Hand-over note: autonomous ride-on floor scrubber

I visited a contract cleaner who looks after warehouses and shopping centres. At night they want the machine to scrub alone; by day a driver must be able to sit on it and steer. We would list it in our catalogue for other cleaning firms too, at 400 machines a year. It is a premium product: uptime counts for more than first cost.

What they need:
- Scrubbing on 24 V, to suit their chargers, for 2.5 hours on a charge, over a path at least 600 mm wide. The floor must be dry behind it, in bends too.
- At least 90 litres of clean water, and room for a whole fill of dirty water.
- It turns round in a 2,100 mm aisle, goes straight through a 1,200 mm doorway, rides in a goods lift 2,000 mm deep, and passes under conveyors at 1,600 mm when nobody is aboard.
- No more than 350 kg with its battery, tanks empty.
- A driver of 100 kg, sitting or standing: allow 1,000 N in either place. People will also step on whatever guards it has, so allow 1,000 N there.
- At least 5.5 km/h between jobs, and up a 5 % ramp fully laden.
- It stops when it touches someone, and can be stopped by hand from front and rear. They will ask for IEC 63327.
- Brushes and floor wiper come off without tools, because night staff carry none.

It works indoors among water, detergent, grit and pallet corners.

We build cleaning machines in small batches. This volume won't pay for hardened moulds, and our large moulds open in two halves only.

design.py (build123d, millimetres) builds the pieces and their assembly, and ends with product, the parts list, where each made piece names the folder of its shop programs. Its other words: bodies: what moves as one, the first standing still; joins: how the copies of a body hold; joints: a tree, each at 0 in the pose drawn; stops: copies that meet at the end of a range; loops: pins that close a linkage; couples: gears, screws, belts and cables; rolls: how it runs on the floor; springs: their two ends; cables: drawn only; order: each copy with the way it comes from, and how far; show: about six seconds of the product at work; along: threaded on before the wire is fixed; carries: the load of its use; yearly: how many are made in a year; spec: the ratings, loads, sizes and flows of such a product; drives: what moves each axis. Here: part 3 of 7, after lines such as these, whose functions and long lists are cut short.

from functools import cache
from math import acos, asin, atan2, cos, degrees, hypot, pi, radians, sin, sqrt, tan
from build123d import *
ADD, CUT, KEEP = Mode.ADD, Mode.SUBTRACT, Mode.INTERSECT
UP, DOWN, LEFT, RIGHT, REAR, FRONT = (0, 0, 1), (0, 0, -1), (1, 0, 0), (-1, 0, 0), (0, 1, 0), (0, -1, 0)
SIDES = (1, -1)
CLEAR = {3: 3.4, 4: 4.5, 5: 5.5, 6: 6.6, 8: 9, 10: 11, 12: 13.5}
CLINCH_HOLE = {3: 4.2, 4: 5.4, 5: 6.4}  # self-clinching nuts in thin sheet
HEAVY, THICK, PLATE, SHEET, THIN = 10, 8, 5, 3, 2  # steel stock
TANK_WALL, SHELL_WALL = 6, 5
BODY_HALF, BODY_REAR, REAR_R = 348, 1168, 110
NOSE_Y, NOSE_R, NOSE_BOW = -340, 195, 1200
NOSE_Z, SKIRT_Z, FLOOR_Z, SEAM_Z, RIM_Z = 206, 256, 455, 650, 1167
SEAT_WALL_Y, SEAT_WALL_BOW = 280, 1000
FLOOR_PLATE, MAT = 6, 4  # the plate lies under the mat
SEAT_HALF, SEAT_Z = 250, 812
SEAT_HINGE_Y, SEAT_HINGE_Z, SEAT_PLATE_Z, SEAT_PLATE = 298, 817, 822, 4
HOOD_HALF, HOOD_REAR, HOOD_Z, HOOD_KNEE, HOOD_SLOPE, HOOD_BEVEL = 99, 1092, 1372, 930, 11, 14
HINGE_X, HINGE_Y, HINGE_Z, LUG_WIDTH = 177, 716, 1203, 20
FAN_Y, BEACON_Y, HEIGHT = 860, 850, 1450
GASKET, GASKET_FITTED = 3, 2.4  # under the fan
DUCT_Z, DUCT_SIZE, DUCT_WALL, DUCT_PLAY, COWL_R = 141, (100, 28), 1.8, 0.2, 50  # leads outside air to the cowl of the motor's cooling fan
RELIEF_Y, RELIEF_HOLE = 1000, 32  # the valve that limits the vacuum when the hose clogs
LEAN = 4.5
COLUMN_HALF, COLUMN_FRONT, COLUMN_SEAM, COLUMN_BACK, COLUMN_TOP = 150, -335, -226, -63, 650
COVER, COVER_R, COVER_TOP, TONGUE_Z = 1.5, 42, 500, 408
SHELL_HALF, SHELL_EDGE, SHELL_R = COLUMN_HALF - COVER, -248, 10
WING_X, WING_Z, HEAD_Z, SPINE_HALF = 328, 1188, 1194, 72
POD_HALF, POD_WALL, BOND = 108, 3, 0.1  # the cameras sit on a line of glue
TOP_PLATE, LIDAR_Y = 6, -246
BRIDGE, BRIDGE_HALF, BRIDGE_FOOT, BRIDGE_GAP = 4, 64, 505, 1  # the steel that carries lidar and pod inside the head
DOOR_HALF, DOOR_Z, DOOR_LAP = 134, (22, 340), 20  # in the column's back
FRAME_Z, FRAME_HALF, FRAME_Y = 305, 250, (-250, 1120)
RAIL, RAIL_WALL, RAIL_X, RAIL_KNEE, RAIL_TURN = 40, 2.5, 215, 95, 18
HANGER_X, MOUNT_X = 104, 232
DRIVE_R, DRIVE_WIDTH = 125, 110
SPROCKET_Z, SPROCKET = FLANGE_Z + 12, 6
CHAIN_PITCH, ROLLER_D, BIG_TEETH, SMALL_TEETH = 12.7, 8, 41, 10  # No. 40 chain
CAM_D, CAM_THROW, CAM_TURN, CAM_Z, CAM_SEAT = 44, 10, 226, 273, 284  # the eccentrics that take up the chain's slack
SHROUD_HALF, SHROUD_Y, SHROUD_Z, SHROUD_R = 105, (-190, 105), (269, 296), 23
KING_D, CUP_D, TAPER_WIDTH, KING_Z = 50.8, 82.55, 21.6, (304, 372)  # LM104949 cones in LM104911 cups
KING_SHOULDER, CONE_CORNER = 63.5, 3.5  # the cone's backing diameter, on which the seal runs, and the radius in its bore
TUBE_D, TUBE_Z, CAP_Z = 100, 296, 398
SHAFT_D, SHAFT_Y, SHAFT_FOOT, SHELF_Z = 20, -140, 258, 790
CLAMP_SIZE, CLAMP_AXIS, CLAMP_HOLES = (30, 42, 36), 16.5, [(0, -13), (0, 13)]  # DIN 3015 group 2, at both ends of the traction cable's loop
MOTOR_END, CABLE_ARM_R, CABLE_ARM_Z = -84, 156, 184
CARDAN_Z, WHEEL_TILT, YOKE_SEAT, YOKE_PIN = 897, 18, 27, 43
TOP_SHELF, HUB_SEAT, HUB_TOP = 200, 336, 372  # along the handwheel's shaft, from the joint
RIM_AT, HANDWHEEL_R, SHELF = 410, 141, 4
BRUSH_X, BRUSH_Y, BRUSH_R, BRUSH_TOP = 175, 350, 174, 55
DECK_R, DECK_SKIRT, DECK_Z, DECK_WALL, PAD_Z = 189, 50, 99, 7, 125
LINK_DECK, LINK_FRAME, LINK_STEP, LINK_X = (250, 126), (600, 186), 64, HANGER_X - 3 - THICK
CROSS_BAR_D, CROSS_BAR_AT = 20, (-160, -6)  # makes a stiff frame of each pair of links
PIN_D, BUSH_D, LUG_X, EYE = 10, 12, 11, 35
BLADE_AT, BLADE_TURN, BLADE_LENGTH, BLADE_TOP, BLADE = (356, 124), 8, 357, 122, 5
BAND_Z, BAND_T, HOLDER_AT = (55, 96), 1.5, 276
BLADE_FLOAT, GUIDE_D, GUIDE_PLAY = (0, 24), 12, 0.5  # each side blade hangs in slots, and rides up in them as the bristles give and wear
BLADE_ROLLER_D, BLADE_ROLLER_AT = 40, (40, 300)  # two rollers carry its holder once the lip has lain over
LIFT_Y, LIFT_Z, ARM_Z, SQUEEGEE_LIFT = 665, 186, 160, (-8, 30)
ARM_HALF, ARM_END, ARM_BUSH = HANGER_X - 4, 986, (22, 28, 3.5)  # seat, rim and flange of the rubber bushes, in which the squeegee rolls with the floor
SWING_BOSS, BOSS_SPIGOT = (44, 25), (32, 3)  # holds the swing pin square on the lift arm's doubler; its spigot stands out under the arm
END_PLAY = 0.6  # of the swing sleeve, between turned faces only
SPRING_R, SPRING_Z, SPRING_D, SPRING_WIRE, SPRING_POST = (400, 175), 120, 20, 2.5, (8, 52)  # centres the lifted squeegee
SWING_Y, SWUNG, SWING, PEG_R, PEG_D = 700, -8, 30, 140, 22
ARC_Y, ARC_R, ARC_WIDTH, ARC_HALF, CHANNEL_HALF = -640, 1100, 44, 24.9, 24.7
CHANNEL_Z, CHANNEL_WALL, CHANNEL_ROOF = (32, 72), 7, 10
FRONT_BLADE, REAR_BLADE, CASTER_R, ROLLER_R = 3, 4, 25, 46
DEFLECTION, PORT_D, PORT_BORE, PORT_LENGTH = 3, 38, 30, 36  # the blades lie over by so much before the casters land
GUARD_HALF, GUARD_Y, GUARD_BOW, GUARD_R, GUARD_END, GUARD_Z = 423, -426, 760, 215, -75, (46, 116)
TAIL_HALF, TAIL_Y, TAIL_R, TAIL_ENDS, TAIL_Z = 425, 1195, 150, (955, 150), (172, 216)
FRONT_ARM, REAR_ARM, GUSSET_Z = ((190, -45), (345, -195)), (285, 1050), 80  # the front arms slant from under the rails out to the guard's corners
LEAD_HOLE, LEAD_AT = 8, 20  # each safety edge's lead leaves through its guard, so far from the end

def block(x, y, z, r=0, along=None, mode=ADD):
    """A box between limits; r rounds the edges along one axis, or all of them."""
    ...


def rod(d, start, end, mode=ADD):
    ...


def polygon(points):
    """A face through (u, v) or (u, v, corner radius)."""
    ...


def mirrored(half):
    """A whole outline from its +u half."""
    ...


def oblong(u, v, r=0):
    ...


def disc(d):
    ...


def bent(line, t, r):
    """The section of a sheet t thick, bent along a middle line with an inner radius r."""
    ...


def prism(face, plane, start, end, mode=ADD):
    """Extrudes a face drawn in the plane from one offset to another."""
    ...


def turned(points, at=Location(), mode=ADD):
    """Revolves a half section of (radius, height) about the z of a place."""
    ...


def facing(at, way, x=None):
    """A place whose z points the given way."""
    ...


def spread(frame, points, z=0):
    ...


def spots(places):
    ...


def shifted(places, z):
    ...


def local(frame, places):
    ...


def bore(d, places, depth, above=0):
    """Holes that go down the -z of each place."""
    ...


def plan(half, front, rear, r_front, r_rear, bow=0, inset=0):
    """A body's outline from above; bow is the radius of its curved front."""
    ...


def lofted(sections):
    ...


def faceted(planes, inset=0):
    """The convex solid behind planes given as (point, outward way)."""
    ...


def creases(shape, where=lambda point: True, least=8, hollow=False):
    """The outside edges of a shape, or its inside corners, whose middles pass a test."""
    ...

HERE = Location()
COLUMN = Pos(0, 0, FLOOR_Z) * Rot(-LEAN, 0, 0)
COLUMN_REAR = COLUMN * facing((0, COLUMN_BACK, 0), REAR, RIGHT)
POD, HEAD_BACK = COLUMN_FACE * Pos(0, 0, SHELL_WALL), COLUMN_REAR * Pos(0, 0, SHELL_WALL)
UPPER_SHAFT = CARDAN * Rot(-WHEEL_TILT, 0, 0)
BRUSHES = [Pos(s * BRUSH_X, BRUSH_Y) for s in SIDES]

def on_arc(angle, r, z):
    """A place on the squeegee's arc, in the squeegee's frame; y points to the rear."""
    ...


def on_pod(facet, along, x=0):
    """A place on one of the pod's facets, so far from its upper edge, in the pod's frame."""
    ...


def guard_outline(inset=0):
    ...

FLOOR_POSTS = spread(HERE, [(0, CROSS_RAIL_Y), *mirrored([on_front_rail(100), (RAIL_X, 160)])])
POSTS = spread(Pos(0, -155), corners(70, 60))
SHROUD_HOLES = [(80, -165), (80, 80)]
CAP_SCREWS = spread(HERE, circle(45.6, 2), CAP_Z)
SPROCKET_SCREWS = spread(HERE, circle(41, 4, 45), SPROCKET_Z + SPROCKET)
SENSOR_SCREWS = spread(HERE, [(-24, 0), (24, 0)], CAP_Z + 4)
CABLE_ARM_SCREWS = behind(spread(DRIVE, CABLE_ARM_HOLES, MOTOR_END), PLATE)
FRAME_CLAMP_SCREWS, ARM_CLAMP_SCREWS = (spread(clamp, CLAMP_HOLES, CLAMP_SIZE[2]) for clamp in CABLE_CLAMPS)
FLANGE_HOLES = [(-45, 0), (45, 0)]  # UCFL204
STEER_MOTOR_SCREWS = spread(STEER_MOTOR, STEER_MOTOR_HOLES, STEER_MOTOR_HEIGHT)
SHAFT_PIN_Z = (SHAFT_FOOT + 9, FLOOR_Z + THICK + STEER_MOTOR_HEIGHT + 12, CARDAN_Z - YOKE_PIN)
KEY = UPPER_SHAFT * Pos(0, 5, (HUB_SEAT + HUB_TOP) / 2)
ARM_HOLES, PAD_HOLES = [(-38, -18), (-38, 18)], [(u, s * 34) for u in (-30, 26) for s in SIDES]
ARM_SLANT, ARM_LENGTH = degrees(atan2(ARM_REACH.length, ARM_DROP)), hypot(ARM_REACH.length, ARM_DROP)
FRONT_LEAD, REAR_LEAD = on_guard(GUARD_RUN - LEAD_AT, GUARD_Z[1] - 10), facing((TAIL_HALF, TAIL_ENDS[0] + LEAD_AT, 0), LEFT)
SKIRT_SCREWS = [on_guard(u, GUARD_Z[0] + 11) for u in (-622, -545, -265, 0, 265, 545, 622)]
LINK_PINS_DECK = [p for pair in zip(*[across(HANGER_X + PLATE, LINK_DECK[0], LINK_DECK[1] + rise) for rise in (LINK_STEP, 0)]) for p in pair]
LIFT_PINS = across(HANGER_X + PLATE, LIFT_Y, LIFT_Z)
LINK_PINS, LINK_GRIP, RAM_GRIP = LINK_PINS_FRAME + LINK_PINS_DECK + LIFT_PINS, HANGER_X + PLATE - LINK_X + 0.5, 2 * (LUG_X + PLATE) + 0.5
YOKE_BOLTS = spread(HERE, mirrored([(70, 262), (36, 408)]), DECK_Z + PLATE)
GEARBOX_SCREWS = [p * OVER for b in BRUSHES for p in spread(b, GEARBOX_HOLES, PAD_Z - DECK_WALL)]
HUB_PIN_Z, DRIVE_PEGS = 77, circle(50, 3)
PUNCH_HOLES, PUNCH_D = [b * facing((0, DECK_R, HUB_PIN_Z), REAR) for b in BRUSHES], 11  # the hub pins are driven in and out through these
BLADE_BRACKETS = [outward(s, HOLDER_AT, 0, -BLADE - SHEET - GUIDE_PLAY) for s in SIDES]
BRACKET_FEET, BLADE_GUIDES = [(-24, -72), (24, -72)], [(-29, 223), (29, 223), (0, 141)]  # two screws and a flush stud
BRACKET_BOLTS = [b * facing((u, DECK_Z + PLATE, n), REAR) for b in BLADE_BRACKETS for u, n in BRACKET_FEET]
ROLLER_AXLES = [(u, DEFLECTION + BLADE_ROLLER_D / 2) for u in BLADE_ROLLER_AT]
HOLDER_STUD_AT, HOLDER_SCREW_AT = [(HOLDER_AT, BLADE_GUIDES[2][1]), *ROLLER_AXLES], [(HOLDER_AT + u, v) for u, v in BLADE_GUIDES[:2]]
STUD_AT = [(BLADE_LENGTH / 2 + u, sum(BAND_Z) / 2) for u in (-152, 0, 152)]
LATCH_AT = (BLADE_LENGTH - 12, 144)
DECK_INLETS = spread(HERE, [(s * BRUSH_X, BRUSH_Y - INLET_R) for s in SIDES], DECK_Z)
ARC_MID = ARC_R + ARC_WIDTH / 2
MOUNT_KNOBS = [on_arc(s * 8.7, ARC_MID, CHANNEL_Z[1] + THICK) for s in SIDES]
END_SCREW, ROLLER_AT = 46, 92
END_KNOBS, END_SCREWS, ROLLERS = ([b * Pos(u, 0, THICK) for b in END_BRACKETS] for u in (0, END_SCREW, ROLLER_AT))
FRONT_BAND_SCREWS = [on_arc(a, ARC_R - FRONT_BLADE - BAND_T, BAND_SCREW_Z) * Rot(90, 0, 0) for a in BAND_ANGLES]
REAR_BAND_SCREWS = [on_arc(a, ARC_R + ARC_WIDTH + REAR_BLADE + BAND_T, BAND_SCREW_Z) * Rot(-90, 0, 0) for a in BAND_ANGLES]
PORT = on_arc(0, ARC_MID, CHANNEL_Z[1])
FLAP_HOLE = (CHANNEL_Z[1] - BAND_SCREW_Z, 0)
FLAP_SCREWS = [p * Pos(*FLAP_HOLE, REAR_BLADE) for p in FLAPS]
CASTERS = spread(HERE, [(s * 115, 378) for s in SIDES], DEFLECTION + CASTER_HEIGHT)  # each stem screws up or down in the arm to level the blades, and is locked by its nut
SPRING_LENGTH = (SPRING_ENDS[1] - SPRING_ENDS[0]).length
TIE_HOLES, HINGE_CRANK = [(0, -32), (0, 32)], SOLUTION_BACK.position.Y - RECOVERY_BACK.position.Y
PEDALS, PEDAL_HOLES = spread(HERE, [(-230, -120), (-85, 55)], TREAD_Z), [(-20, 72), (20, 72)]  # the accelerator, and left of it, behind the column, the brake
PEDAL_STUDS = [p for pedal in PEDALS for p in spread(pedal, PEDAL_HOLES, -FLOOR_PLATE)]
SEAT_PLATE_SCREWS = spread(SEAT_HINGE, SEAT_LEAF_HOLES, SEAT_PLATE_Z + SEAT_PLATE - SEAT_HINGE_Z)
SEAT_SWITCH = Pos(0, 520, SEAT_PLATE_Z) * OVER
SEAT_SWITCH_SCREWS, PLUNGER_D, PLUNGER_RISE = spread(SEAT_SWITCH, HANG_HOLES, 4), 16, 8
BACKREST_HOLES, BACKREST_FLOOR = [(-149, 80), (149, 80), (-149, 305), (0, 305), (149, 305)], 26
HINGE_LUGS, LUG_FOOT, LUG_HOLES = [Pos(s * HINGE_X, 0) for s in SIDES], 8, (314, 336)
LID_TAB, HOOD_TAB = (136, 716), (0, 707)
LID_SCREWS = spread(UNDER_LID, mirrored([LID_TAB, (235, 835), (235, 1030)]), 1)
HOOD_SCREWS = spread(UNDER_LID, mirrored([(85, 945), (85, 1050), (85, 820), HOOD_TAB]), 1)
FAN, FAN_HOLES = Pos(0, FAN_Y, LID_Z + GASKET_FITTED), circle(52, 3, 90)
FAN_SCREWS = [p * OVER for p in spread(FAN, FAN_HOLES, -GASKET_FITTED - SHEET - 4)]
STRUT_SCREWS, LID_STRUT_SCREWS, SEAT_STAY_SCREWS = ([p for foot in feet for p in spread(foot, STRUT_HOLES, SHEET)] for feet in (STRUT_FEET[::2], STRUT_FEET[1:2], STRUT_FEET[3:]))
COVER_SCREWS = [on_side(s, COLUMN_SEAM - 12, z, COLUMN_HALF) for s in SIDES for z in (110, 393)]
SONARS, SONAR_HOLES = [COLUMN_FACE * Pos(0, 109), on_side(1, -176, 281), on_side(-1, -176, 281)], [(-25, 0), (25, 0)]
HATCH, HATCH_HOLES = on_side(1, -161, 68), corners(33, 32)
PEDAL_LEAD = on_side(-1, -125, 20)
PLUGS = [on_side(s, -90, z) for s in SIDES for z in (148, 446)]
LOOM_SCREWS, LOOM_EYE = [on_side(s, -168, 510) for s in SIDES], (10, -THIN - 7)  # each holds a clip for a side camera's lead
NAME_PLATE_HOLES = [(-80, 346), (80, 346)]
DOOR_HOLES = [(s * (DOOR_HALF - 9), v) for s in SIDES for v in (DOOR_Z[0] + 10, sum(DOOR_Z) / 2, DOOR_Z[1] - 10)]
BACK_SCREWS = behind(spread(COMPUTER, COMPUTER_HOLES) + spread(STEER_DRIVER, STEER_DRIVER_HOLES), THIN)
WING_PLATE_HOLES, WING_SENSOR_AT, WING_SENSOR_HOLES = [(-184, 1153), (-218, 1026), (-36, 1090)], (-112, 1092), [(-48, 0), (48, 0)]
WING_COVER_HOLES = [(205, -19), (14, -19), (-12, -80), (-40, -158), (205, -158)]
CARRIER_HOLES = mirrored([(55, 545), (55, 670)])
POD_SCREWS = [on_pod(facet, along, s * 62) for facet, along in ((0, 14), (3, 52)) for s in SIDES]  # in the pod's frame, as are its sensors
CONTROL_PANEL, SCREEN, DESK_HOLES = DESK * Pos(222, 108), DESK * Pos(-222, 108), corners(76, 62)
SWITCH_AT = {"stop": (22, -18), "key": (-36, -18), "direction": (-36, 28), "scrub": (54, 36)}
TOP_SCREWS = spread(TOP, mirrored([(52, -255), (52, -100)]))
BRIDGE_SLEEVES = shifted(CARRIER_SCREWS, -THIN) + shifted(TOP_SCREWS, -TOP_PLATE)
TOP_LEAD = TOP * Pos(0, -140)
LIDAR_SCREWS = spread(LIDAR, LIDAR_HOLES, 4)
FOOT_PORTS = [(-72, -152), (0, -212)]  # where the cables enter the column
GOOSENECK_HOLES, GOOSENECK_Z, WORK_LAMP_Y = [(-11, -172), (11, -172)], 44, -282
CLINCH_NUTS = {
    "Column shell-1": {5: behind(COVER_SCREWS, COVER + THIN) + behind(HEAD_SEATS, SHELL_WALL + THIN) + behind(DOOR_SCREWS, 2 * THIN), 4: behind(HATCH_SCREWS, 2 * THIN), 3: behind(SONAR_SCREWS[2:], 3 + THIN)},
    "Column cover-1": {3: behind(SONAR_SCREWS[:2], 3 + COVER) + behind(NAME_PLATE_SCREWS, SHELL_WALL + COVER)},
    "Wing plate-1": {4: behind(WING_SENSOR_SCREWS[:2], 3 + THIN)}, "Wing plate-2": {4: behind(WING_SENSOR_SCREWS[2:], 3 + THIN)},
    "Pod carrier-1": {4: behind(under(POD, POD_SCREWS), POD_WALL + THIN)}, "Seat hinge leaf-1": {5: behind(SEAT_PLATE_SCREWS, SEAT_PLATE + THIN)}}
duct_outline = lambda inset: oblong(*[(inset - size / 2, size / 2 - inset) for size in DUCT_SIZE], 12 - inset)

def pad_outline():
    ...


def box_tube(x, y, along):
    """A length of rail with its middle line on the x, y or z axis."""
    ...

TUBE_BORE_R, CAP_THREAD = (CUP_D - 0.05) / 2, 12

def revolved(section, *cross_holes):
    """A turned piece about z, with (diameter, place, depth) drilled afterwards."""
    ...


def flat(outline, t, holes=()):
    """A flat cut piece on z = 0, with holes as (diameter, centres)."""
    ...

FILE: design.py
def make_cable_arm():
    """Turns with the wheel, and holds the cable's end of the loop upright, outside the tyre's sweep."""
    x, seat, step, half = MOTOR_END - PLATE / 2, CLAMP_AXIS - CABLE_ARM_R + PLATE / 2, DRIVE_R + 33, 28
    with BuildPart() as arm:
        prism(bent([(x, DRIVE_R - 12), (x, step), (seat, step), (seat, CABLE_ARM_Z + CLAMP_SIZE[0] / 2)], PLATE, PLATE), Plane.XZ, -half, half)
        bore(CLEAR[6], CABLE_ARM_SCREWS, PLATE)
        bore(6, ARM_CLAMP_SCREWS, CLAMP_SIZE[2] + PLATE)
    return arm.part


def pitch_radius(teeth):
    return CHAIN_PITCH / 2 / sin(pi / teeth)


def sprocket(teeth):
    """Roller seats and flanks for No. 40 chain."""
    r, seat, half = pitch_radius(teeth), ROLLER_D / 2 + 0.05, 180 / teeth
    wrap = radians(70 - 45 / teeth)
    tip_r, gap = r + 3.2, [Vector(r - seat * cos(a), seat * sin(a)) for a in (-wrap, 0, wrap)]
    tips = [Vector(tip_r, 0).rotate(Axis.Z, a) for a in (-half + degrees(1.2 / tip_r), half - degrees(1.2 / tip_r), half + degrees(1.2 / tip_r))]
    tooth = [Edge.make_line(tips[0], gap[0]), Edge.make_three_point_arc(*gap), Edge.make_line(gap[2], tips[1]), Edge.make_line(tips[1], tips[2])]
    return Face(Wire([e.rotate(Axis.Z, 2 * half * k) for k in range(teeth) for e in tooth]))


def make_pivot_sprocket():
    return flat(sprocket(BIG_TEETH), SPROCKET, [(KING_SHOULDER + 0.3, [(0, 0)]), (CLEAR[8], spots(SPROCKET_SCREWS))])


CAM_RECESS, TOMMY = 17.5, (6, CAM_THROW + 12)


def make_chain_eccentric():
    with BuildPart() as cam:
        rod(CAM_D, (CAM_THROW, 0, CAM_Z), (CAM_THROW, 0, FRAME_Z))
        rod(CAM_RECESS, (0, 0, CAM_Z), (0, 0, CAM_SEAT), CUT)
        bore(CLEAR[10], [Pos(0, 0, FRAME_Z)], FRAME_Z - CAM_Z)
        bore(TOMMY[0], [Pos(TOMMY[1], 0, FRAME_Z)], FRAME_Z - CAM_Z)
    return cam.part


SHROUD_WALL = SHROUD_Z[1] - SHROUD_Z[0] - THIN


def make_chain_guard_floor():
    with BuildSketch() as outline:
        add(polygon([(1, SHROUD_Y[0]), (SHROUD_HALF, SHROUD_Y[0], SHROUD_R), (SHROUD_HALF, SHROUD_Y[1], SHROUD_R), (1, SHROUD_Y[1])]))
        Circle(52.5, mode=CUT)
        with Locations((0, SHAFT_Y)):
            Circle(19, mode=CUT)
    return flat(outline.face(), THIN, [(CLEAR[5], SHROUD_HOLES)])


def make_chain_guard_wall():
    x, front, rear = SHROUD_HALF - SHEET / 2, SHROUD_Y[0] + SHEET / 2, SHROUD_Y[1] - SHEET / 2
    with BuildPart() as wall:
        prism(bent([(1, front), (x, front), (x, rear), (1, rear)], SHEET, SHROUD_R - SHEET), Plane.XY, 0, SHROUD_WALL)
    return wall.part


PIVOT_CAP_SECTION = [(6, CAP_Z), (6, CAP_Z - 6), (37, CAP_Z - 6), (37, KING_Z[1] - 4), (TUBE_BORE_R - 0.55, KING_Z[1] - 4), (TUBE_BORE_R - 0.05, KING_Z[1] - 3), (TUBE_BORE_R - 0.05, KING_Z[1]),
                     (TUBE_D / 2, KING_Z[1]), (TUBE_D / 2, CAP_Z - 0.5), (TUBE_D / 2 - 0.5, CAP_Z)]


def make_pivot_cap():
    return revolved(PIVOT_CAP_SECTION, *[(4, p, 10) for p in SENSOR_SCREWS], *[(CLEAR[4], p, CAP_Z - KING_Z[1]) for p in CAP_SCREWS])


LOWER_SHAFT = [(0, SHAFT_FOOT), (SHAFT_D / 2 - 1, SHAFT_FOOT), (SHAFT_D / 2, SHAFT_FOOT + 1), (SHAFT_D / 2, CARDAN_Z - YOKE_SEAT - 1), (SHAFT_D / 2 - 1, CARDAN_Z - YOKE_SEAT), (0, CARDAN_Z - YOKE_SEAT)]
HUB_D, HUB_WASHER, SHAFT_TOP = 16, (13, 24, 2.5), HUB_TOP + 21  # ISO 7089 M12
UPPER_SECTION = [(0, YOKE_SEAT), (SHAFT_D / 2 - 1, YOKE_SEAT), (SHAFT_D / 2, YOKE_SEAT + 1), (SHAFT_D / 2, HUB_SEAT), (HUB_D / 2, HUB_SEAT), (HUB_D / 2, HUB_TOP - 4), (4.7, HUB_TOP - 4), (4.7, HUB_TOP - 1), (6, HUB_TOP - 1), (6, SHAFT_TOP - 1), (5, SHAFT_TOP), (0, SHAFT_TOP)]
KEY_SIZE = (5, 20)  # DIN 6885


def make_steering_shaft():
    return revolved(LOWER_SHAFT, *[(6, facing((0, -SHAFT_D, z), FRONT), 2 * SHAFT_D) for z in SHAFT_PIN_Z])


def key_outline():
    return oblong((-KEY_SIZE[0] / 2, KEY_SIZE[0] / 2), (-KEY_SIZE[1] / 2, KEY_SIZE[1] / 2), KEY_SIZE[0] / 2)


def make_handwheel_shaft():
    with BuildPart() as shaft:
        add(revolved(UPPER_SECTION, (6, facing((-SHAFT_D, 0, YOKE_PIN), RIGHT), 2 * SHAFT_D)))
        prism(key_outline(), Plane(local(UPPER_SHAFT, [KEY])[0] * Rot(-90, 0, 0)), 0, 6, CUT)
    return shaft.part


# ======================================================================== Guards
def make_front_guard():
    with BuildPart() as guard:
        with BuildSketch(Plane.XY.offset(GUARD_Z[0])):
            add(guard_outline())
            add(guard_outline(SHEET), mode=CUT)
            add(oblong((-500, 500), (GUARD_END, 200)), mode=CUT)
        extrude(amount=GUARD_Z[1] - GUARD_Z[0])
        bore(CLEAR[6], SKIRT_SCREWS, 5, 1)
        bore(LEAD_HOLE, [FRONT_LEAD], 5, 1)
    return guard.part


def make_front_gusset():
    """Spreads its arm's load round the corner, and runs on as a rib to meet the other one."""
    x, y = FRONT_ARM[1]
    with BuildSketch() as outline:
        add(polygon([(500, GUARD_END + 25), (x - 35, y + 50, 40), (x - 92, y - 20, 150), (140, GUARD_Y + 48, 150), (0, GUARD_Y + 30), (0, GUARD_Y), (500, GUARD_Y)]))
        add(guard_outline(SHEET), mode=KEEP)
    return flat(outline.face(), THICK)


def make_front_guard_arm():
    """A square tube, mitred level at both ends."""
    with BuildPart() as arm:
        box_tube(-RAIL, ARM_LENGTH + RAIL, Plane.XY)
        for z, keep in ((0, Keep.TOP), (ARM_LENGTH, Keep.BOTTOM)):
            split(bisect_by=Plane(Pos(0, 0, z) * Rot(0, -ARM_SLANT, 0)), keep=keep)
    return arm.part


def make_front_guard_flange():
    return flat(pad_outline(), HEAVY, [(CLEAR[10], PAD_HOLES)])


REAR_POST = (TAIL_Z[0] + HEAVY - FRAME_Z, -HEAVY)


def make_rear_guard_arm():
    with BuildPart() as arm:
        box_tube(*REAR_POST, Plane.XY)
    return arm.part


def make_rear_guard_flange():
    """Its inner end bears under the side rail when someone steps on the guard."""
    return flat(oblong((-85, RAIL / 2 + 6), (-36, 36), 10), HEAVY, [(CLEAR[8], ARM_HOLES)])


def tail_section(out, t):
    """A strip t thick, so far outside the rear guard's face."""
    x, y = TAIL_HALF + out + t / 2, TAIL_Y + out + t / 2
    return bent([(x, TAIL_ENDS[0]), (x, y), (TAIL_ENDS[1], y)], t, TAIL_R + out)


def make_rear_guard():
    half = (TAIL_Z[1] - TAIL_Z[0]) / 2
    with BuildPart() as guard:
        prism(tail_section(-SHEET, SHEET), Plane.XY, -half, half)
        bore(LEAD_HOLE, [REAR_LEAD], 5, 1)
    return guard.part


def make_rear_gusset():
    """Follows the guard round its corner, outside the sweep of the suction hose."""
    (x, y), side, back = REAR_ARM, TAIL_HALF - SHEET, TAIL_Y - SHEET
    with BuildSketch() as outline:
        add(polygon([(x - 27, y - 30, 8), (side, TAIL_ENDS[0] + 4), (side, back, TAIL_R - SHEET), (TAIL_ENDS[1] + 45, back), (TAIL_ENDS[1] + 45, back - 10), (x + 12, back - 30, 30), (x + 12, y + 45, 20), (x - 27, y + 26, 8)]))
        add(polygon([(x + 46, y - 14, 12), (side - 20, y - 46, 10), (side - 20, y + 46, 50), (x + 46, back - 30, 10)]), mode=CUT)
    return flat(outline.face(), HEAVY)


# ======================================================================== Scrub deck
def deck_outline(inset):
    r = DECK_R - inset
    with BuildSketch() as outline:
        with Locations([(s * BRUSH_X, BRUSH_Y) for s in SIDES]):
            Circle(r)
        add(oblong((-BRUSH_X, BRUSH_X), (BRUSH_Y - 132 + inset, BRUSH_Y + 132 - inset)))
        fillet(outline.vertices().filter_by(lambda v: abs(v.X) < 100), 25 + inset)
    return outline.face()


@cache
def deck_body(inset=0, stock=0):
    """The deck's outside, or with inset its room; stock is added on the motor pads."""
    top = DECK_Z - inset
    with BuildPart() as body:
        add(lofted([Pos(0, 0, z) * deck_outline(inset + (z - DECK_SKIRT) * tan(radians(2))) for z in (DECK_SKIRT, top)]))
        fillet(body.edges().group_by(Axis.Z)[-1], 11 - inset)
        for at in BRUSHES:
            turned([(0, top - 5), (65 - inset, top - 5), (65 - inset, top), (57 - inset, top, 6), (55 - inset, PAD_Z - inset + stock, inset / 2), (0, PAD_Z - inset + stock)], at)
    return body.part


def make_deck():
    with BuildPart() as deck:
        add(deck_body())
        add(deck_body(DECK_WALL), mode=CUT)
        bore(40, shifted(BRUSHES, PAD_Z), 10)
        bore(CLEAR[8], GEARBOX_SCREWS + YOKE_BOLTS + BRACKET_BOLTS, 14, 1)
        bore(12, DECK_INLETS, 10)
        bore(PUNCH_D, PUNCH_HOLES, 14)
    return deck.part


def make_deck_yoke():
    (y, z), x, floor = LINK_DECK, HANGER_X + PLATE / 2, DECK_Z + PLATE / 2
    with BuildPart() as yoke:
        prism(bent([(-x, z + LINK_STEP + 20), (-x, floor), (x, floor), (x, z + LINK_STEP + 20)], PLATE, PLATE), Plane.XZ, -430, -y + 24)
        prism(polygon(mirrored([(115, y - 24), (115, y + 42), (90, y + 42), (54, y + 90, 20), (54, 430, 15)])), Plane.XY, 0, 300, KEEP)
        prism(polygon([(y - 24, 90), (440, 90), (440, z - 10), (y + 42, z - 10), (y + 18, z + LINK_STEP + 20, 16), (y - 24, z + LINK_STEP + 20, 16)]), Plane.YZ, -120, 120, KEEP)
        bore(PIN_D + 0.2, LINK_PINS_DECK, PLATE)
        bore(CLEAR[8], YOKE_BOLTS, PLATE)
    return yoke.part


def make_actuator_lug():
    return flat(polygon(mirrored([(24, -EYE), (13, 13, 12)])), PLATE, [(PIN_D + 0.5, [(0, 0)])])


LINK_END = (LINK_DECK[0] - LINK_FRAME[0], LINK_DECK[1] - LINK_FRAME[1])


def make_deck_link():
    (u, v), width = LINK_END, 28
    with BuildSketch() as outline:
        add(bent([(u, v), (u + 45, v), (u + 95, v + 48), (-60, 0), (0, 0)], width, 30))
        with Locations((u, v), (0, 0)):
            Circle(width / 2)
    return flat(outline.face(), THICK, [(BUSH_D, [(u, v), (0, 0)])])


def make_link_cross_bar():
    with BuildPart() as bar:
        rod(CROSS_BAR_D, (0, 0, 0), (0, 0, 2 * LINK_X))
    return bar.part


def pin_section(grip):
    """A headed pin, grooved for a DIN 6799 clip."""
    return [(0, 3), (7.5, 3), (8, 2.5), (8, 0), (PIN_D / 2, 0), (PIN_D / 2, -grip), (4, -grip), (4, -grip - 1.05), (PIN_D / 2, -grip - 1.05), (PIN_D / 2, -grip - 3.5), (PIN_D / 2 - 0.5, -grip - 4), (0, -grip - 4)]


def make_link_pin():
    return revolved(pin_section(LINK_GRIP))


def make_actuator_pin():
    return revolved(pin_section(RAM_GRIP))


SPIGOT_R, HUB_FOOT, BARB_Z = 35, BRUSH_TOP - 18, BRUSH_TOP - 12
BRUSH_HUB_SECTION = [(12.5, HUB_FOOT), (SPIGOT_R - 2, HUB_FOOT), (SPIGOT_R, HUB_FOOT + 4), (SPIGOT_R, BARB_Z), (SPIGOT_R - 1, BARB_Z), (SPIGOT_R - 1, BARB_Z + 4), (SPIGOT_R, BARB_Z + 4), (SPIGOT_R, BRUSH_TOP),
                     (60, BRUSH_TOP), (60, BRUSH_TOP + 10), (24, BRUSH_TOP + 10), (24, 88), (13, 88), (12.5, 87.5)]


def make_brush_hub():
    return revolved(BRUSH_HUB_SECTION, (8, facing((0, -30, HUB_PIN_Z), FRONT), 60), *[(8, p, 12) for p in spread(HERE, DRIVE_PEGS, BRUSH_TOP + 11)])


def make_blade_bracket():
    """The holder's three sleeves slide in its slots."""
    (down, up), r = BLADE_FLOAT, GUIDE_D / 2
    top = BLADE_GUIDES[0][1] + up + 14
    with BuildPart() as bracket:
        prism(bent([(DECK_Z + PLATE / 2, -90), (DECK_Z + PLATE / 2, -PLATE / 2), (top, -PLATE / 2)], PLATE, PLATE), Plane.YZ, -46, 46)
        prism(oblong((-44, 44), (0, top), 12), Plane.XY, -100, 1, KEEP)
        with BuildSketch(), Locations([(u, v + (up + down) / 2) for u, v in BLADE_GUIDES]):
            SlotOverall(up - down + 2 * r, 2 * r + 0.4, rotation=90)
        extrude(amount=-PLATE, mode=CUT)
        bore(CLEAR[8], local(BLADE_BRACKETS[0], BRACKET_BOLTS[:2]), PLATE)
    return bracket.part


def make_blade_holder():
    with BuildSketch() as outline:
        add(polygon([(0, BAND_Z[0] - 5), (BLADE_LENGTH, BAND_Z[0] - 5), (BLADE_LENGTH, 156, 8), (305, 160, 8), (278, 205, 6), (350, 210, 8), (350, 244, 10), (122, 236, 18), (98, 184, 10), (14, 178, 16), (10, BLADE_TOP + 6), (0, BLADE_TOP + 6)]))
        add(polygon([(130, 140, 8), (190, 140, 8), (206, 204, 8), (134, 198, 8)]), mode=CUT)
        add(polygon([(206, 130, 5), (236, 130, 5), (258, 156, 5), (228, 200, 5)]), mode=CUT)
        for u, v in ROLLER_AXLES:
            add(oblong((u - 11, u + 11), (v - 11, BAND_Z[0] + 10), 10))
    return flat(outline.face(), SHEET, [(CLEAR[6], [*STUD_AT, LATCH_AT, *HOLDER_SCREW_AT]), (6, HOLDER_STUD_AT)])


def make_blade_roller():
    return flat(disc(BLADE_ROLLER_D), PLATE, [(GUIDE_D + 0.2, [(0, 0)])])


def make_side_blade():
    return flat(polygon([(14, 0), (BLADE_LENGTH - 4, 0, 16), (BLADE_LENGTH, BAND_Z[0]), (BLADE_LENGTH, BLADE_TOP), (0, BLADE_TOP), (0, BAND_Z[0])]), BLADE, [(CLEAR[6], STUD_AT)])


def make_blade_strap():
    ends = (-6, BLADE_LENGTH + 6)
    with BuildPart() as strap:
        prism(bent([(ends[0], -16), (ends[0], BAND_T / 2), (ends[1], BAND_T / 2), (ends[1], -16)], BAND_T, 2), Plane.XZ, -BAND_Z[1], -BAND_Z[0])
        bore(6, spread(HERE, STUD_AT, BAND_T), BAND_T)
    return strap.part


# ======================================================================== Squeegee
def make_lift_arm():
    x, floor, front, top = ARM_HALF - PLATE / 2, ARM_Z + PLATE / 2, LIFT_Y - 25, LIFT_Z + 22
    with BuildPart() as arm:
        prism(bent([(-x, top), (-x, floor), (x, floor), (x, top)], PLATE, PLATE), Plane.XZ, -ARM_END, -front)
        prism(polygon(mirrored([(110, front), (110, 900), (86, 900), (36, ARM_END, 15)])), Plane.XY, 0, 300, KEEP)
        prism(polygon([(front, 150), (1000, 150), (1000, LIFT_Z + 4), (900, LIFT_Z + 4), (780, top), (front, top, 14)]), Plane.YZ, -120, 120, KEEP)
        with BuildSketch(Plane.XY.offset(ARM_Z)):
            with BuildLine() as path:
                CenterArc((0, SWING_Y), PEG_R, 90 - SWING, 2 * SWING)
            SlotArc(path.wire(), PEG_D + 0.4)
            with Locations((0, SWING_Y)):
                Circle(BOSS_SPIGOT[0] / 2 + 0.25)
        extrude(amount=PLATE, mode=CUT)
        bore(ARM_BUSH[0], LIFT_PINS, 16)
    return arm.part


def make_lift_arm_doubler():
    """Leads the swing pin's moment out to both flanges"""
    return flat(oblong((2 * PLATE - ARM_HALF, ARM_HALF - 2 * PLATE), (-18, 62), 6) + disc(SWING_BOSS[0] + 16), HEAVY, [(BOSS_SPIGOT[0] + 0.5, [(0, 0)])])


def make_swing_arm():
    """The knobs clamp in open slots, so that a squeegee that catches pulls out behind"""
    x, y, _ = MOUNT_KNOBS[0].position
    with BuildSketch() as outline:
        add(polygon(mirrored([(32, -32, 22), (38, 270, 80), (x - 15, 345, 25), (x + 28, y + 22, 14), (x - 45, y + 22, 15), (60, 425, 20)])))
        with Locations([(s * x, y + 20) for s in SIDES]):
            SlotCenterToCenter(40, CLEAR[8], rotation=90, mode=CUT)
    return flat(outline.face(), THICK, [(30.3, [(0, 0)]), (PEG_D + 0.3, [(0, PEG_R)]), (8, spots(CASTERS))])


SWING_BUSH, BOSS_FOOT = (20, 23, 20, 1.5), ARM_Z - BOSS_SPIGOT[1]  # bore, seat, length, flange
SLEEVE_TOP = BOSS_FOOT - SWING_BUSH[3] - END_PLAY / 2
SLEEVE_SECTION = [(11.5, CHANNEL_Z[1]), (15, CHANNEL_Z[1]), (15, CHANNEL_Z[1] + THICK), (20, CHANNEL_Z[1] + THICK), (20, SLEEVE_TOP - 1), (19, SLEEVE_TOP), (11.5, SLEEVE_TOP)]
SPINDLE_FOOT = CHANNEL_Z[1] - SWING_BUSH[3] - END_PLAY / 2 - 6
BOSS_Z = (ARM_Z + PLATE + HEAVY, ARM_Z + PLATE + HEAVY + SWING_BOSS[1])
PIN_TOP = BOSS_Z[1] - 8  # the pin butts on the boss's floor, which leaves the sleeve its end play
SWING_PIN_SECTION = [(6.25, SPINDLE_FOOT), (14, SPINDLE_FOOT), (15, SPINDLE_FOOT + 1), (15, SPINDLE_FOOT + 6), (9.97, SPINDLE_FOOT + 6), (9.97, PIN_TOP - 0.5), (9.47, PIN_TOP), (6.25, PIN_TOP)]
BOSS_SECTION = [(10.5, BOSS_FOOT), (BOSS_SPIGOT[0] / 2 - 0.5, BOSS_FOOT), (BOSS_SPIGOT[0] / 2, BOSS_FOOT + 0.5), (BOSS_SPIGOT[0] / 2, BOSS_Z[0]), (SWING_BOSS[0] / 2, BOSS_Z[0]), (SWING_BOSS[0] / 2, BOSS_Z[1] - 1),
                (SWING_BOSS[0] / 2 - 1, BOSS_Z[1]), (CLEAR[12] / 2, BOSS_Z[1]), (CLEAR[12] / 2, PIN_TOP), (10, PIN_TOP), (10, BOSS_FOOT + 0.5)]
HOOK_GROOVE = (6, ARM_Z - SPRING_Z - 1.5, ARM_Z - SPRING_Z + 1.5)
SPRING_POST_SECTION = [(0, 0), (SPRING_POST[0] / 2, 0), (SPRING_POST[0] / 2, HOOK_GROOVE[1]), (HOOK_GROOVE[0] / 2, HOOK_GROOVE[1]), (HOOK_GROOVE[0] / 2, HOOK_GROOVE[2]), (SPRING_POST[0] / 2, HOOK_GROOVE[2]),
                       (SPRING_POST[0] / 2, SPRING_POST[1] - 0.5), (SPRING_POST[0] / 2 - 0.5, SPRING_POST[1]), (0, SPRING_POST[1])]


def make_swing_boss():
    return revolved(BOSS_SECTION)


def make_spring_post():
    return revolved(SPRING_POST_SECTION)


def make_centring_spring():
    return ring(SPRING_D - 2 * SPRING_WIRE, SPRING_D, 0, SPRING_LENGTH)


def make_swing_sleeve():
    return revolved(SLEEVE_SECTION)


def make_swing_pin():
    return revolved(SWING_PIN_SECTION)


def make_swing_peg():
    with BuildPart() as peg:
        rod(PEG_D, (0, 0, CHANNEL_Z[1]), (0, 0, ARM_Z + PLATE + 8))
    return peg.part

def arc_strip(section, half_angle, mode=ADD):
    """Sweeps a section of (radius, height) along the squeegee's arc."""
    start = Plane(Pos(0, ARC_Y) * Rot(0, 0, 90 - half_angle) * Plane.XZ.location)
    add(Solid.revolve(start * section, 2 * half_angle, Axis((0, ARC_Y, 0), UP)), mode=mode)


def channel_body(stock=0):
    """The squeegee's casting, with stock on its top and blade faces."""
    (low, top), lean = CHANNEL_Z, 1.2 if stock else 0
    inner, outer = ARC_R + CHANNEL_WALL, ARC_R + ARC_WIDTH - CHANNEL_WALL
    ends = lambda angle, draft: faceted([(p.position, Plane(p * Rot(0, s * (90 + draft), 0)).z_dir) for s in SIDES for p in [on_arc(s * angle, ARC_MID, top)]])
    with BuildPart() as room:
        arc_strip(polygon([(inner, low), (outer, low), (outer - 1.2, top - CHANNEL_ROOF), (inner + 1.2, top - CHANNEL_ROOF)]), ARC_HALF)
        add(ends(CHANNEL_HALF - 0.5, -2), mode=KEEP)
        fillet(creases(room.part, lambda p: p.Z > low + 1), 4)
    with BuildPart() as body:
        arc_strip(polygon([(ARC_R - stock, low), (ARC_R + ARC_WIDTH + stock, low), (ARC_R + ARC_WIDTH + stock + lean, top + stock), (ARC_R - stock - lean, top + stock)]), ARC_HALF + 1)
        add(ends(CHANNEL_HALF, 2), mode=KEEP)
        add(room.part, mode=CUT)
    return body.part


def make_squeegee_body():
    with BuildPart() as body:
        add(channel_body())
        bore(PORT_BORE, [PORT], 14)
        bore(8, shifted(MOUNT_KNOBS + END_KNOBS, -THICK), 12)
        bore(6, shifted(END_SCREWS, -THICK), 12)
        bore(5, FRONT_BAND_SCREWS + REAR_BAND_SCREWS + FLAP_SCREWS, 16)
    return body.part


def make_suction_port():
    with BuildPart() as port:
        with BuildSketch():
            Circle(PORT_D / 2)
            Circle(PORT_D / 2 - 3, mode=CUT)
        extrude(amount=PORT_LENGTH)
    return port.part


def make_end_flap():  # closes the gap between the blades
    return flat(oblong((6, CHANNEL_Z[1] - 0.2), (0.5 - ARC_WIDTH / 2, ARC_WIDTH / 2 - 0.5)), REAR_BLADE, [(CLEAR[5], [FLAP_HOLE])])


def arc_band(r, t, z, screws):
    with BuildPart() as strip:
        arc_strip(oblong((r, r + t), z), ARC_HALF)
        bore(CLEAR[5], screws, 8, 1)
    return strip.part


def make_front_blade():
    with BuildPart() as blade:
        add(arc_band(ARC_R - FRONT_BLADE, FRONT_BLADE, (0, CHANNEL_Z[1] - 2), FRONT_BAND_SCREWS))
        for k in range(-3, 4):  # lets the water in
            prism(oblong((-4, 4), (-1, 14)), Plane(on_arc(k * 3.6, ARC_R, 0) * Rot(90, 0, 0)), -1, 5, CUT)
    return blade.part


def make_rear_blade():
    return arc_band(ARC_R + ARC_WIDTH, REAR_BLADE, (0, CHANNEL_Z[1] - 2), REAR_BAND_SCREWS)


def make_front_band():
    return arc_band(ARC_R - FRONT_BLADE - BAND_T, BAND_T, (20, CHANNEL_Z[1] - 2), FRONT_BAND_SCREWS)


def make_rear_band():
    return arc_band(ARC_R + ARC_WIDTH + REAR_BLADE, BAND_T, (26, CHANNEL_Z[1] - 4), REAR_BAND_SCREWS)


def make_roller_bracket():
    return flat(oblong((-18, ROLLER_AT + 18), (-18, 18), 18), THICK, [(CLEAR[8], [(0, 0)]), (CLEAR[6], [(END_SCREW, 0)]), (8, [(ROLLER_AT, 0)])])


ROLLER_Z = (4.5, 26.5)
ROLLER_SECTION = [(6.15, ROLLER_Z[0]), (ROLLER_R - 5, ROLLER_Z[0]), (ROLLER_R, ROLLER_Z[0] + 5), (ROLLER_R, ROLLER_Z[1] - 5), (ROLLER_R - 5, ROLLER_Z[1]), (6.15, ROLLER_Z[1])]
ROLLER_SLEEVE = [(4.25, 0), (9, 0), (9, ROLLER_Z[0] - 0.2), (6, ROLLER_Z[0] - 0.2), (6, ROLLER_Z[1] + 0.3), (4.25, ROLLER_Z[1] + 0.3)]


def make_end_roller():
    return revolved(ROLLER_SECTION)


def make_roller_sleeve():
    return revolved(ROLLER_SLEEVE)


# ======================================================================== Column and head
def column_u(half, base, edge, t, r):
    way = 1 if edge > base else -1
    x, y = half - t / 2, base + way * t / 2
    return bent([(-x, edge), (-x, y), (x, y), (x, edge)], t, r - t)


def clinch_holes(copy):
    return [(CLINCH_HOLE[d], places) for d, places in CLINCH_NUTS[copy].items()]


def make_column_shell():
    with BuildPart() as shell:
        prism(column_u(SHELL_HALF, COLUMN_BACK, SHELL_EDGE, THIN, SHELL_R), Plane.XY, -40, COLUMN_TOP)
        split(bisect_by=Plane(COLUMN.inverse() * Pos(0, 0, FLOOR_Z + 0.5)))
        block((DOOR_LAP - DOOR_HALF, DOOR_HALF - DOOR_LAP), (COLUMN_BACK - 5, 0), (DOOR_Z[0] + DOOR_LAP, DOOR_Z[1] - DOOR_LAP), 10, Axis.Y, CUT)
        for d, places in (*clinch_holes("Column shell-1"), (36, SONARS[1:]), (50, [HATCH]), (14, [*PLUGS, PEDAL_LEAD]), (CLEAR[5], LOOM_SCREWS)):
            bore(d, local(COLUMN, places), 4, 1)
    return shell.part


def make_column_door():
    """Comes off with the computer and the steering driver on it, and lays the steering motor open"""
    return flat(oblong((-DOOR_HALF, DOOR_HALF), DOOR_Z, 10), THIN, [(CLEAR[5], DOOR_HOLES + spots(local(COLUMN_REAR, BACK_SCREWS)))])


def make_column_cover():
    with BuildPart() as cover:
        prism(column_u(COLUMN_HALF, COLUMN_FRONT, COLUMN_SEAM, COVER, COVER_R), Plane.XY, -60, COVER_TOP)
        with BuildPart(mode=Mode.PRIVATE) as below:
            block((-200, 200), (-400, -200), (300, TONGUE_Z))
            for s in SIDES:  # the tongue's flanks
                add(faceted([((0, 0, FLOOR_Z + MAT + 2), UP), ((0, 0, 300), DOWN), ((0, -400, 0), FRONT), ((0, -150, 0), REAR), ((s * 200, 0, 0), (s, 0, 0)), ((s * 88, -338, TONGUE_Z), (-s, -0.45, 1.15))]))
        add(below.part.moved(COLUMN.inverse()), mode=CUT)
        for d, places in ((CLEAR[5], COVER_SCREWS), *clinch_holes("Column cover-1"), (36, SONARS[:1])):
            bore(d, local(COLUMN, places), 3, 1)
    return cover.part


INSIDE_HALF = SHELL_HALF - THIN


def make_column_foot():
    back = (COLUMN_BACK - THIN) / cos(radians(LEAN))
    outline = polygon(mirrored([(INSIDE_HALF, SHELL_EDGE + 2), (INSIDE_HALF, back, SHELL_R)]))
    return flat(outline, THICK, [(CLEAR[10], spots(POSTS)), (30, [(0, SHAFT_Y)]), (6, spots(STEER_MOTOR_SCREWS)), (44, FOOT_PORTS)])


def make_bearing_shelf():
    return flat(oblong((-INSIDE_HALF, INSIDE_HALF), (-36, 36)), SHELF, [(30, [(0, 0)]), (CLEAR[10], FLANGE_HOLES)])


BRIDGE_FACE, BRIDGE_TOP = COLUMN_FRONT + BRIDGE_GAP, HEAD_Z - SHELL_WALL - BRIDGE_GAP


def make_bridge_shelf():
    """Joins the column's sides round the cables"""
    front, rear = BRIDGE_FACE + BRIDGE, SHELL_EDGE + 40
    return flat(polygon(mirrored([(BRIDGE_HALF + 40, front, 20), (INSIDE_HALF, front + 45, 20), (INSIDE_HALF, rear), (INSIDE_HALF - 32, rear), (INSIDE_HALF - 32, front + 30, 20)])), THICK)


def make_sensor_bridge():
    """Lidar and pod are screwed to it through sleeves, so that the plastic head carries neither"""
    y, top = BRIDGE_FACE + BRIDGE / 2, BRIDGE_TOP - BRIDGE / 2
    foot = (COLUMN * Pos(0, y, BRIDGE_FOOT)).position
    knee = foot.Y + (top - foot.Z) * tan(radians(LEAN))
    with BuildPart() as bridge:
        prism(bent([(foot.Y, foot.Z), (knee, top), (-88, top)], BRIDGE, PLATE), Plane.YZ, -BRIDGE_HALF, BRIDGE_HALF)
        bore(5, BRIDGE_SLEEVES, 12)
        bore(24, [POD * Pos(0, 610), TOP_LEAD], 18)
    return bridge.part


def make_name_plate():
    return flat(polygon(mirrored([(0, 316, 60), (90, 336, 6), (90, 432)])), SHELL_WALL, [(CLEAR[3], NAME_PLATE_HOLES)])


def make_service_hatch():
    return flat(polygon(mirrored([(43, -41, 14), (43, 41, 14)])), THIN, [(CLEAR[4], HATCH_HOLES)])


def make_wing_plate():
    y, z = WING_SENSOR_AT
    return flat(polygon([(-201, 1171, 6), (-24, 1124, 8), (-22, 1062, 8), (-234, 1001, 5)]), THIN, [(CLEAR[5], WING_PLATE_HOLES), (CLINCH_HOLE[4], [(y + u, z) for u, _ in WING_SENSOR_HOLES]), (22, [(y, z)])])


def make_wing_cover():
    return flat(polygon([(4, -10, 6), (226, -10, 6), (222, -170, 6), (-58, -170, 6)]), THIN, [(CLEAR[5], WING_COVER_HOLES)])


def make_pod_carrier():
    inner = POD_WALL + THIN / 2
    middle = lambda facet, along: tuple((on_pod(facet, along) * Pos(0, 0, -inner)).position)[1:]
    level = lambda a, b: (a[0] + (b[0] - a[0]) * (THIN / 2 - a[1]) / (b[1] - a[1]), THIN / 2)
    top, low = middle(0, 20.5), middle(3, 40)
    with BuildPart() as carrier:
        prism(bent([top, level(top, middle(0, 0)), level(low, middle(3, 60)), low], THIN, THIN), Plane.YZ, -74, 74)
        prism(oblong((-44, 44), (380, 530), 12), Plane.XY, -1, 60, CUT)
        bore(CLEAR[5], spread(HERE, CARRIER_HOLES, THIN), THIN)
        bore(40, [Pos(0, 610, THIN)], THIN)
        bore(CLINCH_HOLE[4], POD_SCREWS, POD_WALL + THIN + 0.5)
    return carrier.part


def make_control_panel():
    return flat(oblong((-86, 86), (-72, 72), 12), THIN, [(CLEAR[5], DESK_HOLES), (22.5, list(SWITCH_AT.values()))])


def make_top_plate():
    holes = [(CLEAR[5], spots(TOP_SCREWS)), (4, spots(LIDAR_SCREWS)), (5, GOOSENECK_HOLES), (14, spots([TOP_LEAD]))]
    return flat(oblong((-64, 64), (-274, -82), 10), TOP_PLATE, holes)


def make_lamp_gooseneck():
    y, top = LIDAR_Y + 46, GOOSENECK_Z + SHEET / 2
    with BuildPart() as neck:
        prism(bent([(y + 42, SHEET / 2), (y, SHEET / 2), (y, top), (WORK_LAMP_Y - 26, top)], SHEET, SHEET), Plane.YZ, -22, 22)
        bore(CLEAR[5], spread(HERE, GOOSENECK_HOLES, SHEET), SHEET)
        bore(CLEAR[6], [Pos(0, WORK_LAMP_Y, GOOSENECK_Z + SHEET)], SHEET)
    return neck.part


# ======================================================================== Seat, footwell and lid
def mat_outline():
    with BuildSketch() as outline:
        add(plan(BODY_HALF, NOSE_Y, 500, NOSE_R, 100, NOSE_BOW, 38))
        with Locations((0, SEAT_WALL_Y + SEAT_WALL_BOW)):
            Circle(SEAT_WALL_BOW + 40, mode=CUT)
        add(oblong((-COLUMN_HALF - 3, COLUMN_HALF + 3), (-400, COLUMN_BACK + 3), SHELL_R), mode=CUT)
        add(oblong((-170, 170), (-400, -240), 10), mode=CUT)
    return outline.face()


SUNK_D, SUNK_DEPTH = 13.5, 3.45  # ISO 10642 M6


def make_floor_plate():
    """Takes the driver's weight off the tank, and lifts out to reach the steering pivot"""
    with BuildPart() as plate:
        add(flat(mat_outline(), FLOOR_PLATE, [(CLEAR[6], spots(FLOOR_POSTS)), (6, spots(PEDAL_STUDS))]))
        for place in shifted(FLOOR_POSTS, FLOOR_PLATE):
            turned([(0, -SUNK_DEPTH), (CLEAR[6] / 2, -SUNK_DEPTH), (SUNK_D / 2, 0), (0, 0)], place, CUT)
    return plate.part


TREAD_STEP, TREAD_HEIGHT = 30, 1.5


def make_tread_mat():
    outline = mat_outline()
    feet = [p.position for p in PEDALS]
    rim = [tuple(p)[:2] for p in outline.outer_wire().positions([k / 400 for k in range(400)])]
    inside = lambda x, y: sum((b > y) != (d > y) and x < a + (y - b) * (c - a) / (d - b) for (a, b), (c, d) in zip(rim, [*rim[1:], rim[0]])) % 2
    free = lambda x, y: inside(x, y) and min(hypot(x - u, y - v) for u, v in rim) > 17 and all(abs(x - f.X) > 46 or abs(y - f.Y - 12) > 86 for f in feet)
    stud = lofted([Pos(0, 0, z) * polygon([(-long, 0), (0, -wide), (long, 0), (0, wide)]) for z, long, wide in ((MAT, 14, 4), (MAT + TREAD_HEIGHT, 10, 2.4))])
    with BuildPart() as mat:
        add(flat(outline, MAT, [(12, spots(PEDAL_STUDS))]))
        add([stud.moved(Pos(i * TREAD_STEP, j * TREAD_STEP) * Rot(0, 0, 45 if (i + j) % 2 else -45)) for i in range(-10, 11) for j in range(-9, 10) if free(i * TREAD_STEP, j * TREAD_STEP)])
    return mat.part


SEAT_REAR = 602


def seat_outline(inset=0):
    return plan(SEAT_HALF - 5, SEAT_HINGE_Y + 7, SEAT_REAR, 30, 24, 1800, inset)


def make_seat_plate():
    return flat(seat_outline(2), SEAT_PLATE, [(CLEAR[5], spots(SEAT_PLATE_SCREWS)), (4, spots(SEAT_SWITCH_SCREWS)), (5, spots(SEAT_STAY_SCREWS)), (PLUNGER_D + 2, spots([SEAT_SWITCH]))])


CUSHION = 47


def make_seat_cushion():
    with BuildPart() as cushion:
        add(lofted([Pos(0, 0, z) * seat_outline(inset) for z, inset in ((0, 0), (CUSHION, 3))]))
        fillet(cushion.edges().group_by(Axis.Z)[-1], 18)
        for s in SIDES:  # hollows for the thighs
            prism(disc(900), Plane((s * 105, 470, CUSHION + 450 - 9), x_dir=UP, z_dir=REAR), -200, 200, CUT)
        for x, y in spots(SEAT_PLATE_SCREWS + SEAT_STAY_SCREWS):  # room for screws
            turned([(0, 0), (7, 0), (6.5, 5), (0, 5)], Pos(x, y), CUT)
        turned([(0, 0), (13, 0), (12, PLUNGER_RISE), (0, PLUNGER_RISE)], Pos(0, SEAT_SWITCH.position.Y), CUT)  # presses the seat switch
    return cushion.part


BACKREST_T, BACKREST_V, BACKREST_HALF = 42, (30, 352), (222, 194)


def backrest_hollows(mode):
    for s in SIDES:  # for the lid's cables, the level switch and the hinge lugs
        prism(polygon([(s * 50, -1), (s * 16, -1), (s * 20, 18, 5), (s * 46, 18, 5)]), Plane.XZ, -400, 0, mode)
        prism(polygon([(LUG_HOLES[0] - 16, -1), (400, -1), (400, 13), (LUG_HOLES[0] - 15, 13)]), Plane.YZ, s * (HINGE_X - 12), s * 230, mode)


def make_backrest():
    outline = lambda inset: polygon(mirrored([(BACKREST_HALF[0] - inset, BACKREST_V[0] + inset, 24), (BACKREST_HALF[1] - inset, BACKREST_V[1] - inset, 34)]))
    with BuildPart() as rest:
        add(lofted([outline(0), Pos(0, 0, BACKREST_T) * outline(3)]))
        fillet(rest.edges().group_by(Axis.Z)[-1], 16)
        for place in spread(HERE, BACKREST_HOLES):
            turned([(0, 0), (4.15, 0), (4.45, BACKREST_FLOOR), (9, BACKREST_FLOOR), (14, BACKREST_T), (0, BACKREST_T)], place, CUT)
        backrest_hollows(CUT)
    return rest.part


def make_tie_plate():
    return flat(oblong((-18, 18), (-50, 50), 10), SHEET, [(CLEAR[8], TIE_HOLES)])


def make_fan_gasket():
    return flat(disc(130), GASKET, [(50, [(0, 0)]), (CLEAR[5], FAN_HOLES)])


def make_lid_plate():  # carries the fan and closes the tank
    x, y = LID_TAB
    outline = polygon(mirrored([(10, HOOD_TAB[1] - 8, 8), (10, 772, 8), (x - 16, 772, 8), (x - 16, y - 10, 10), (x + 16, y - 10, 10), (x + 16, 772, 8), (292, 772, 85), (292, 1104, 85)]))
    return flat(outline, SHEET, [(CLEAR[5], spots(LID_SCREWS + HOOD_SCREWS + FAN_SCREWS)), (50, [(0, FAN_Y)]), (RELIEF_HOLE, [(0, RELIEF_Y)])])


def make_cooling_duct():
    """Snaps into the hood's side and slides over the spigot of the motor's cowl; its grille keeps fingers out"""
    length, side = HOOD_HALF - COWL_R - 2, DUCT_SIZE[1] / 2 - DUCT_PLAY
    with BuildPart() as duct:
        prism(duct_outline(-3), Plane.XY, 0, THIN)
        prism(duct_outline(DUCT_PLAY), Plane.XY, -length, 0)
        for s in SIDES:  # barbs
            prism(polygon([(s * (side - 1), -SHELL_WALL - 0.2), (s * (side + 0.7), -SHELL_WALL - 0.2), (s * (side + 0.7), -SHELL_WALL - 1.2), (s * (side - 1), -SHELL_WALL - 11)]), Plane.YZ, -15, 15)
        prism(duct_outline(DUCT_PLAY + DUCT_WALL), Plane.XY, -length, THIN, CUT)
        with Locations((0, 0, THIN / 2)), GridLocations(10, 0, 8, 1):
            Box(THIN, DUCT_SIZE[1], THIN)
    return duct.part
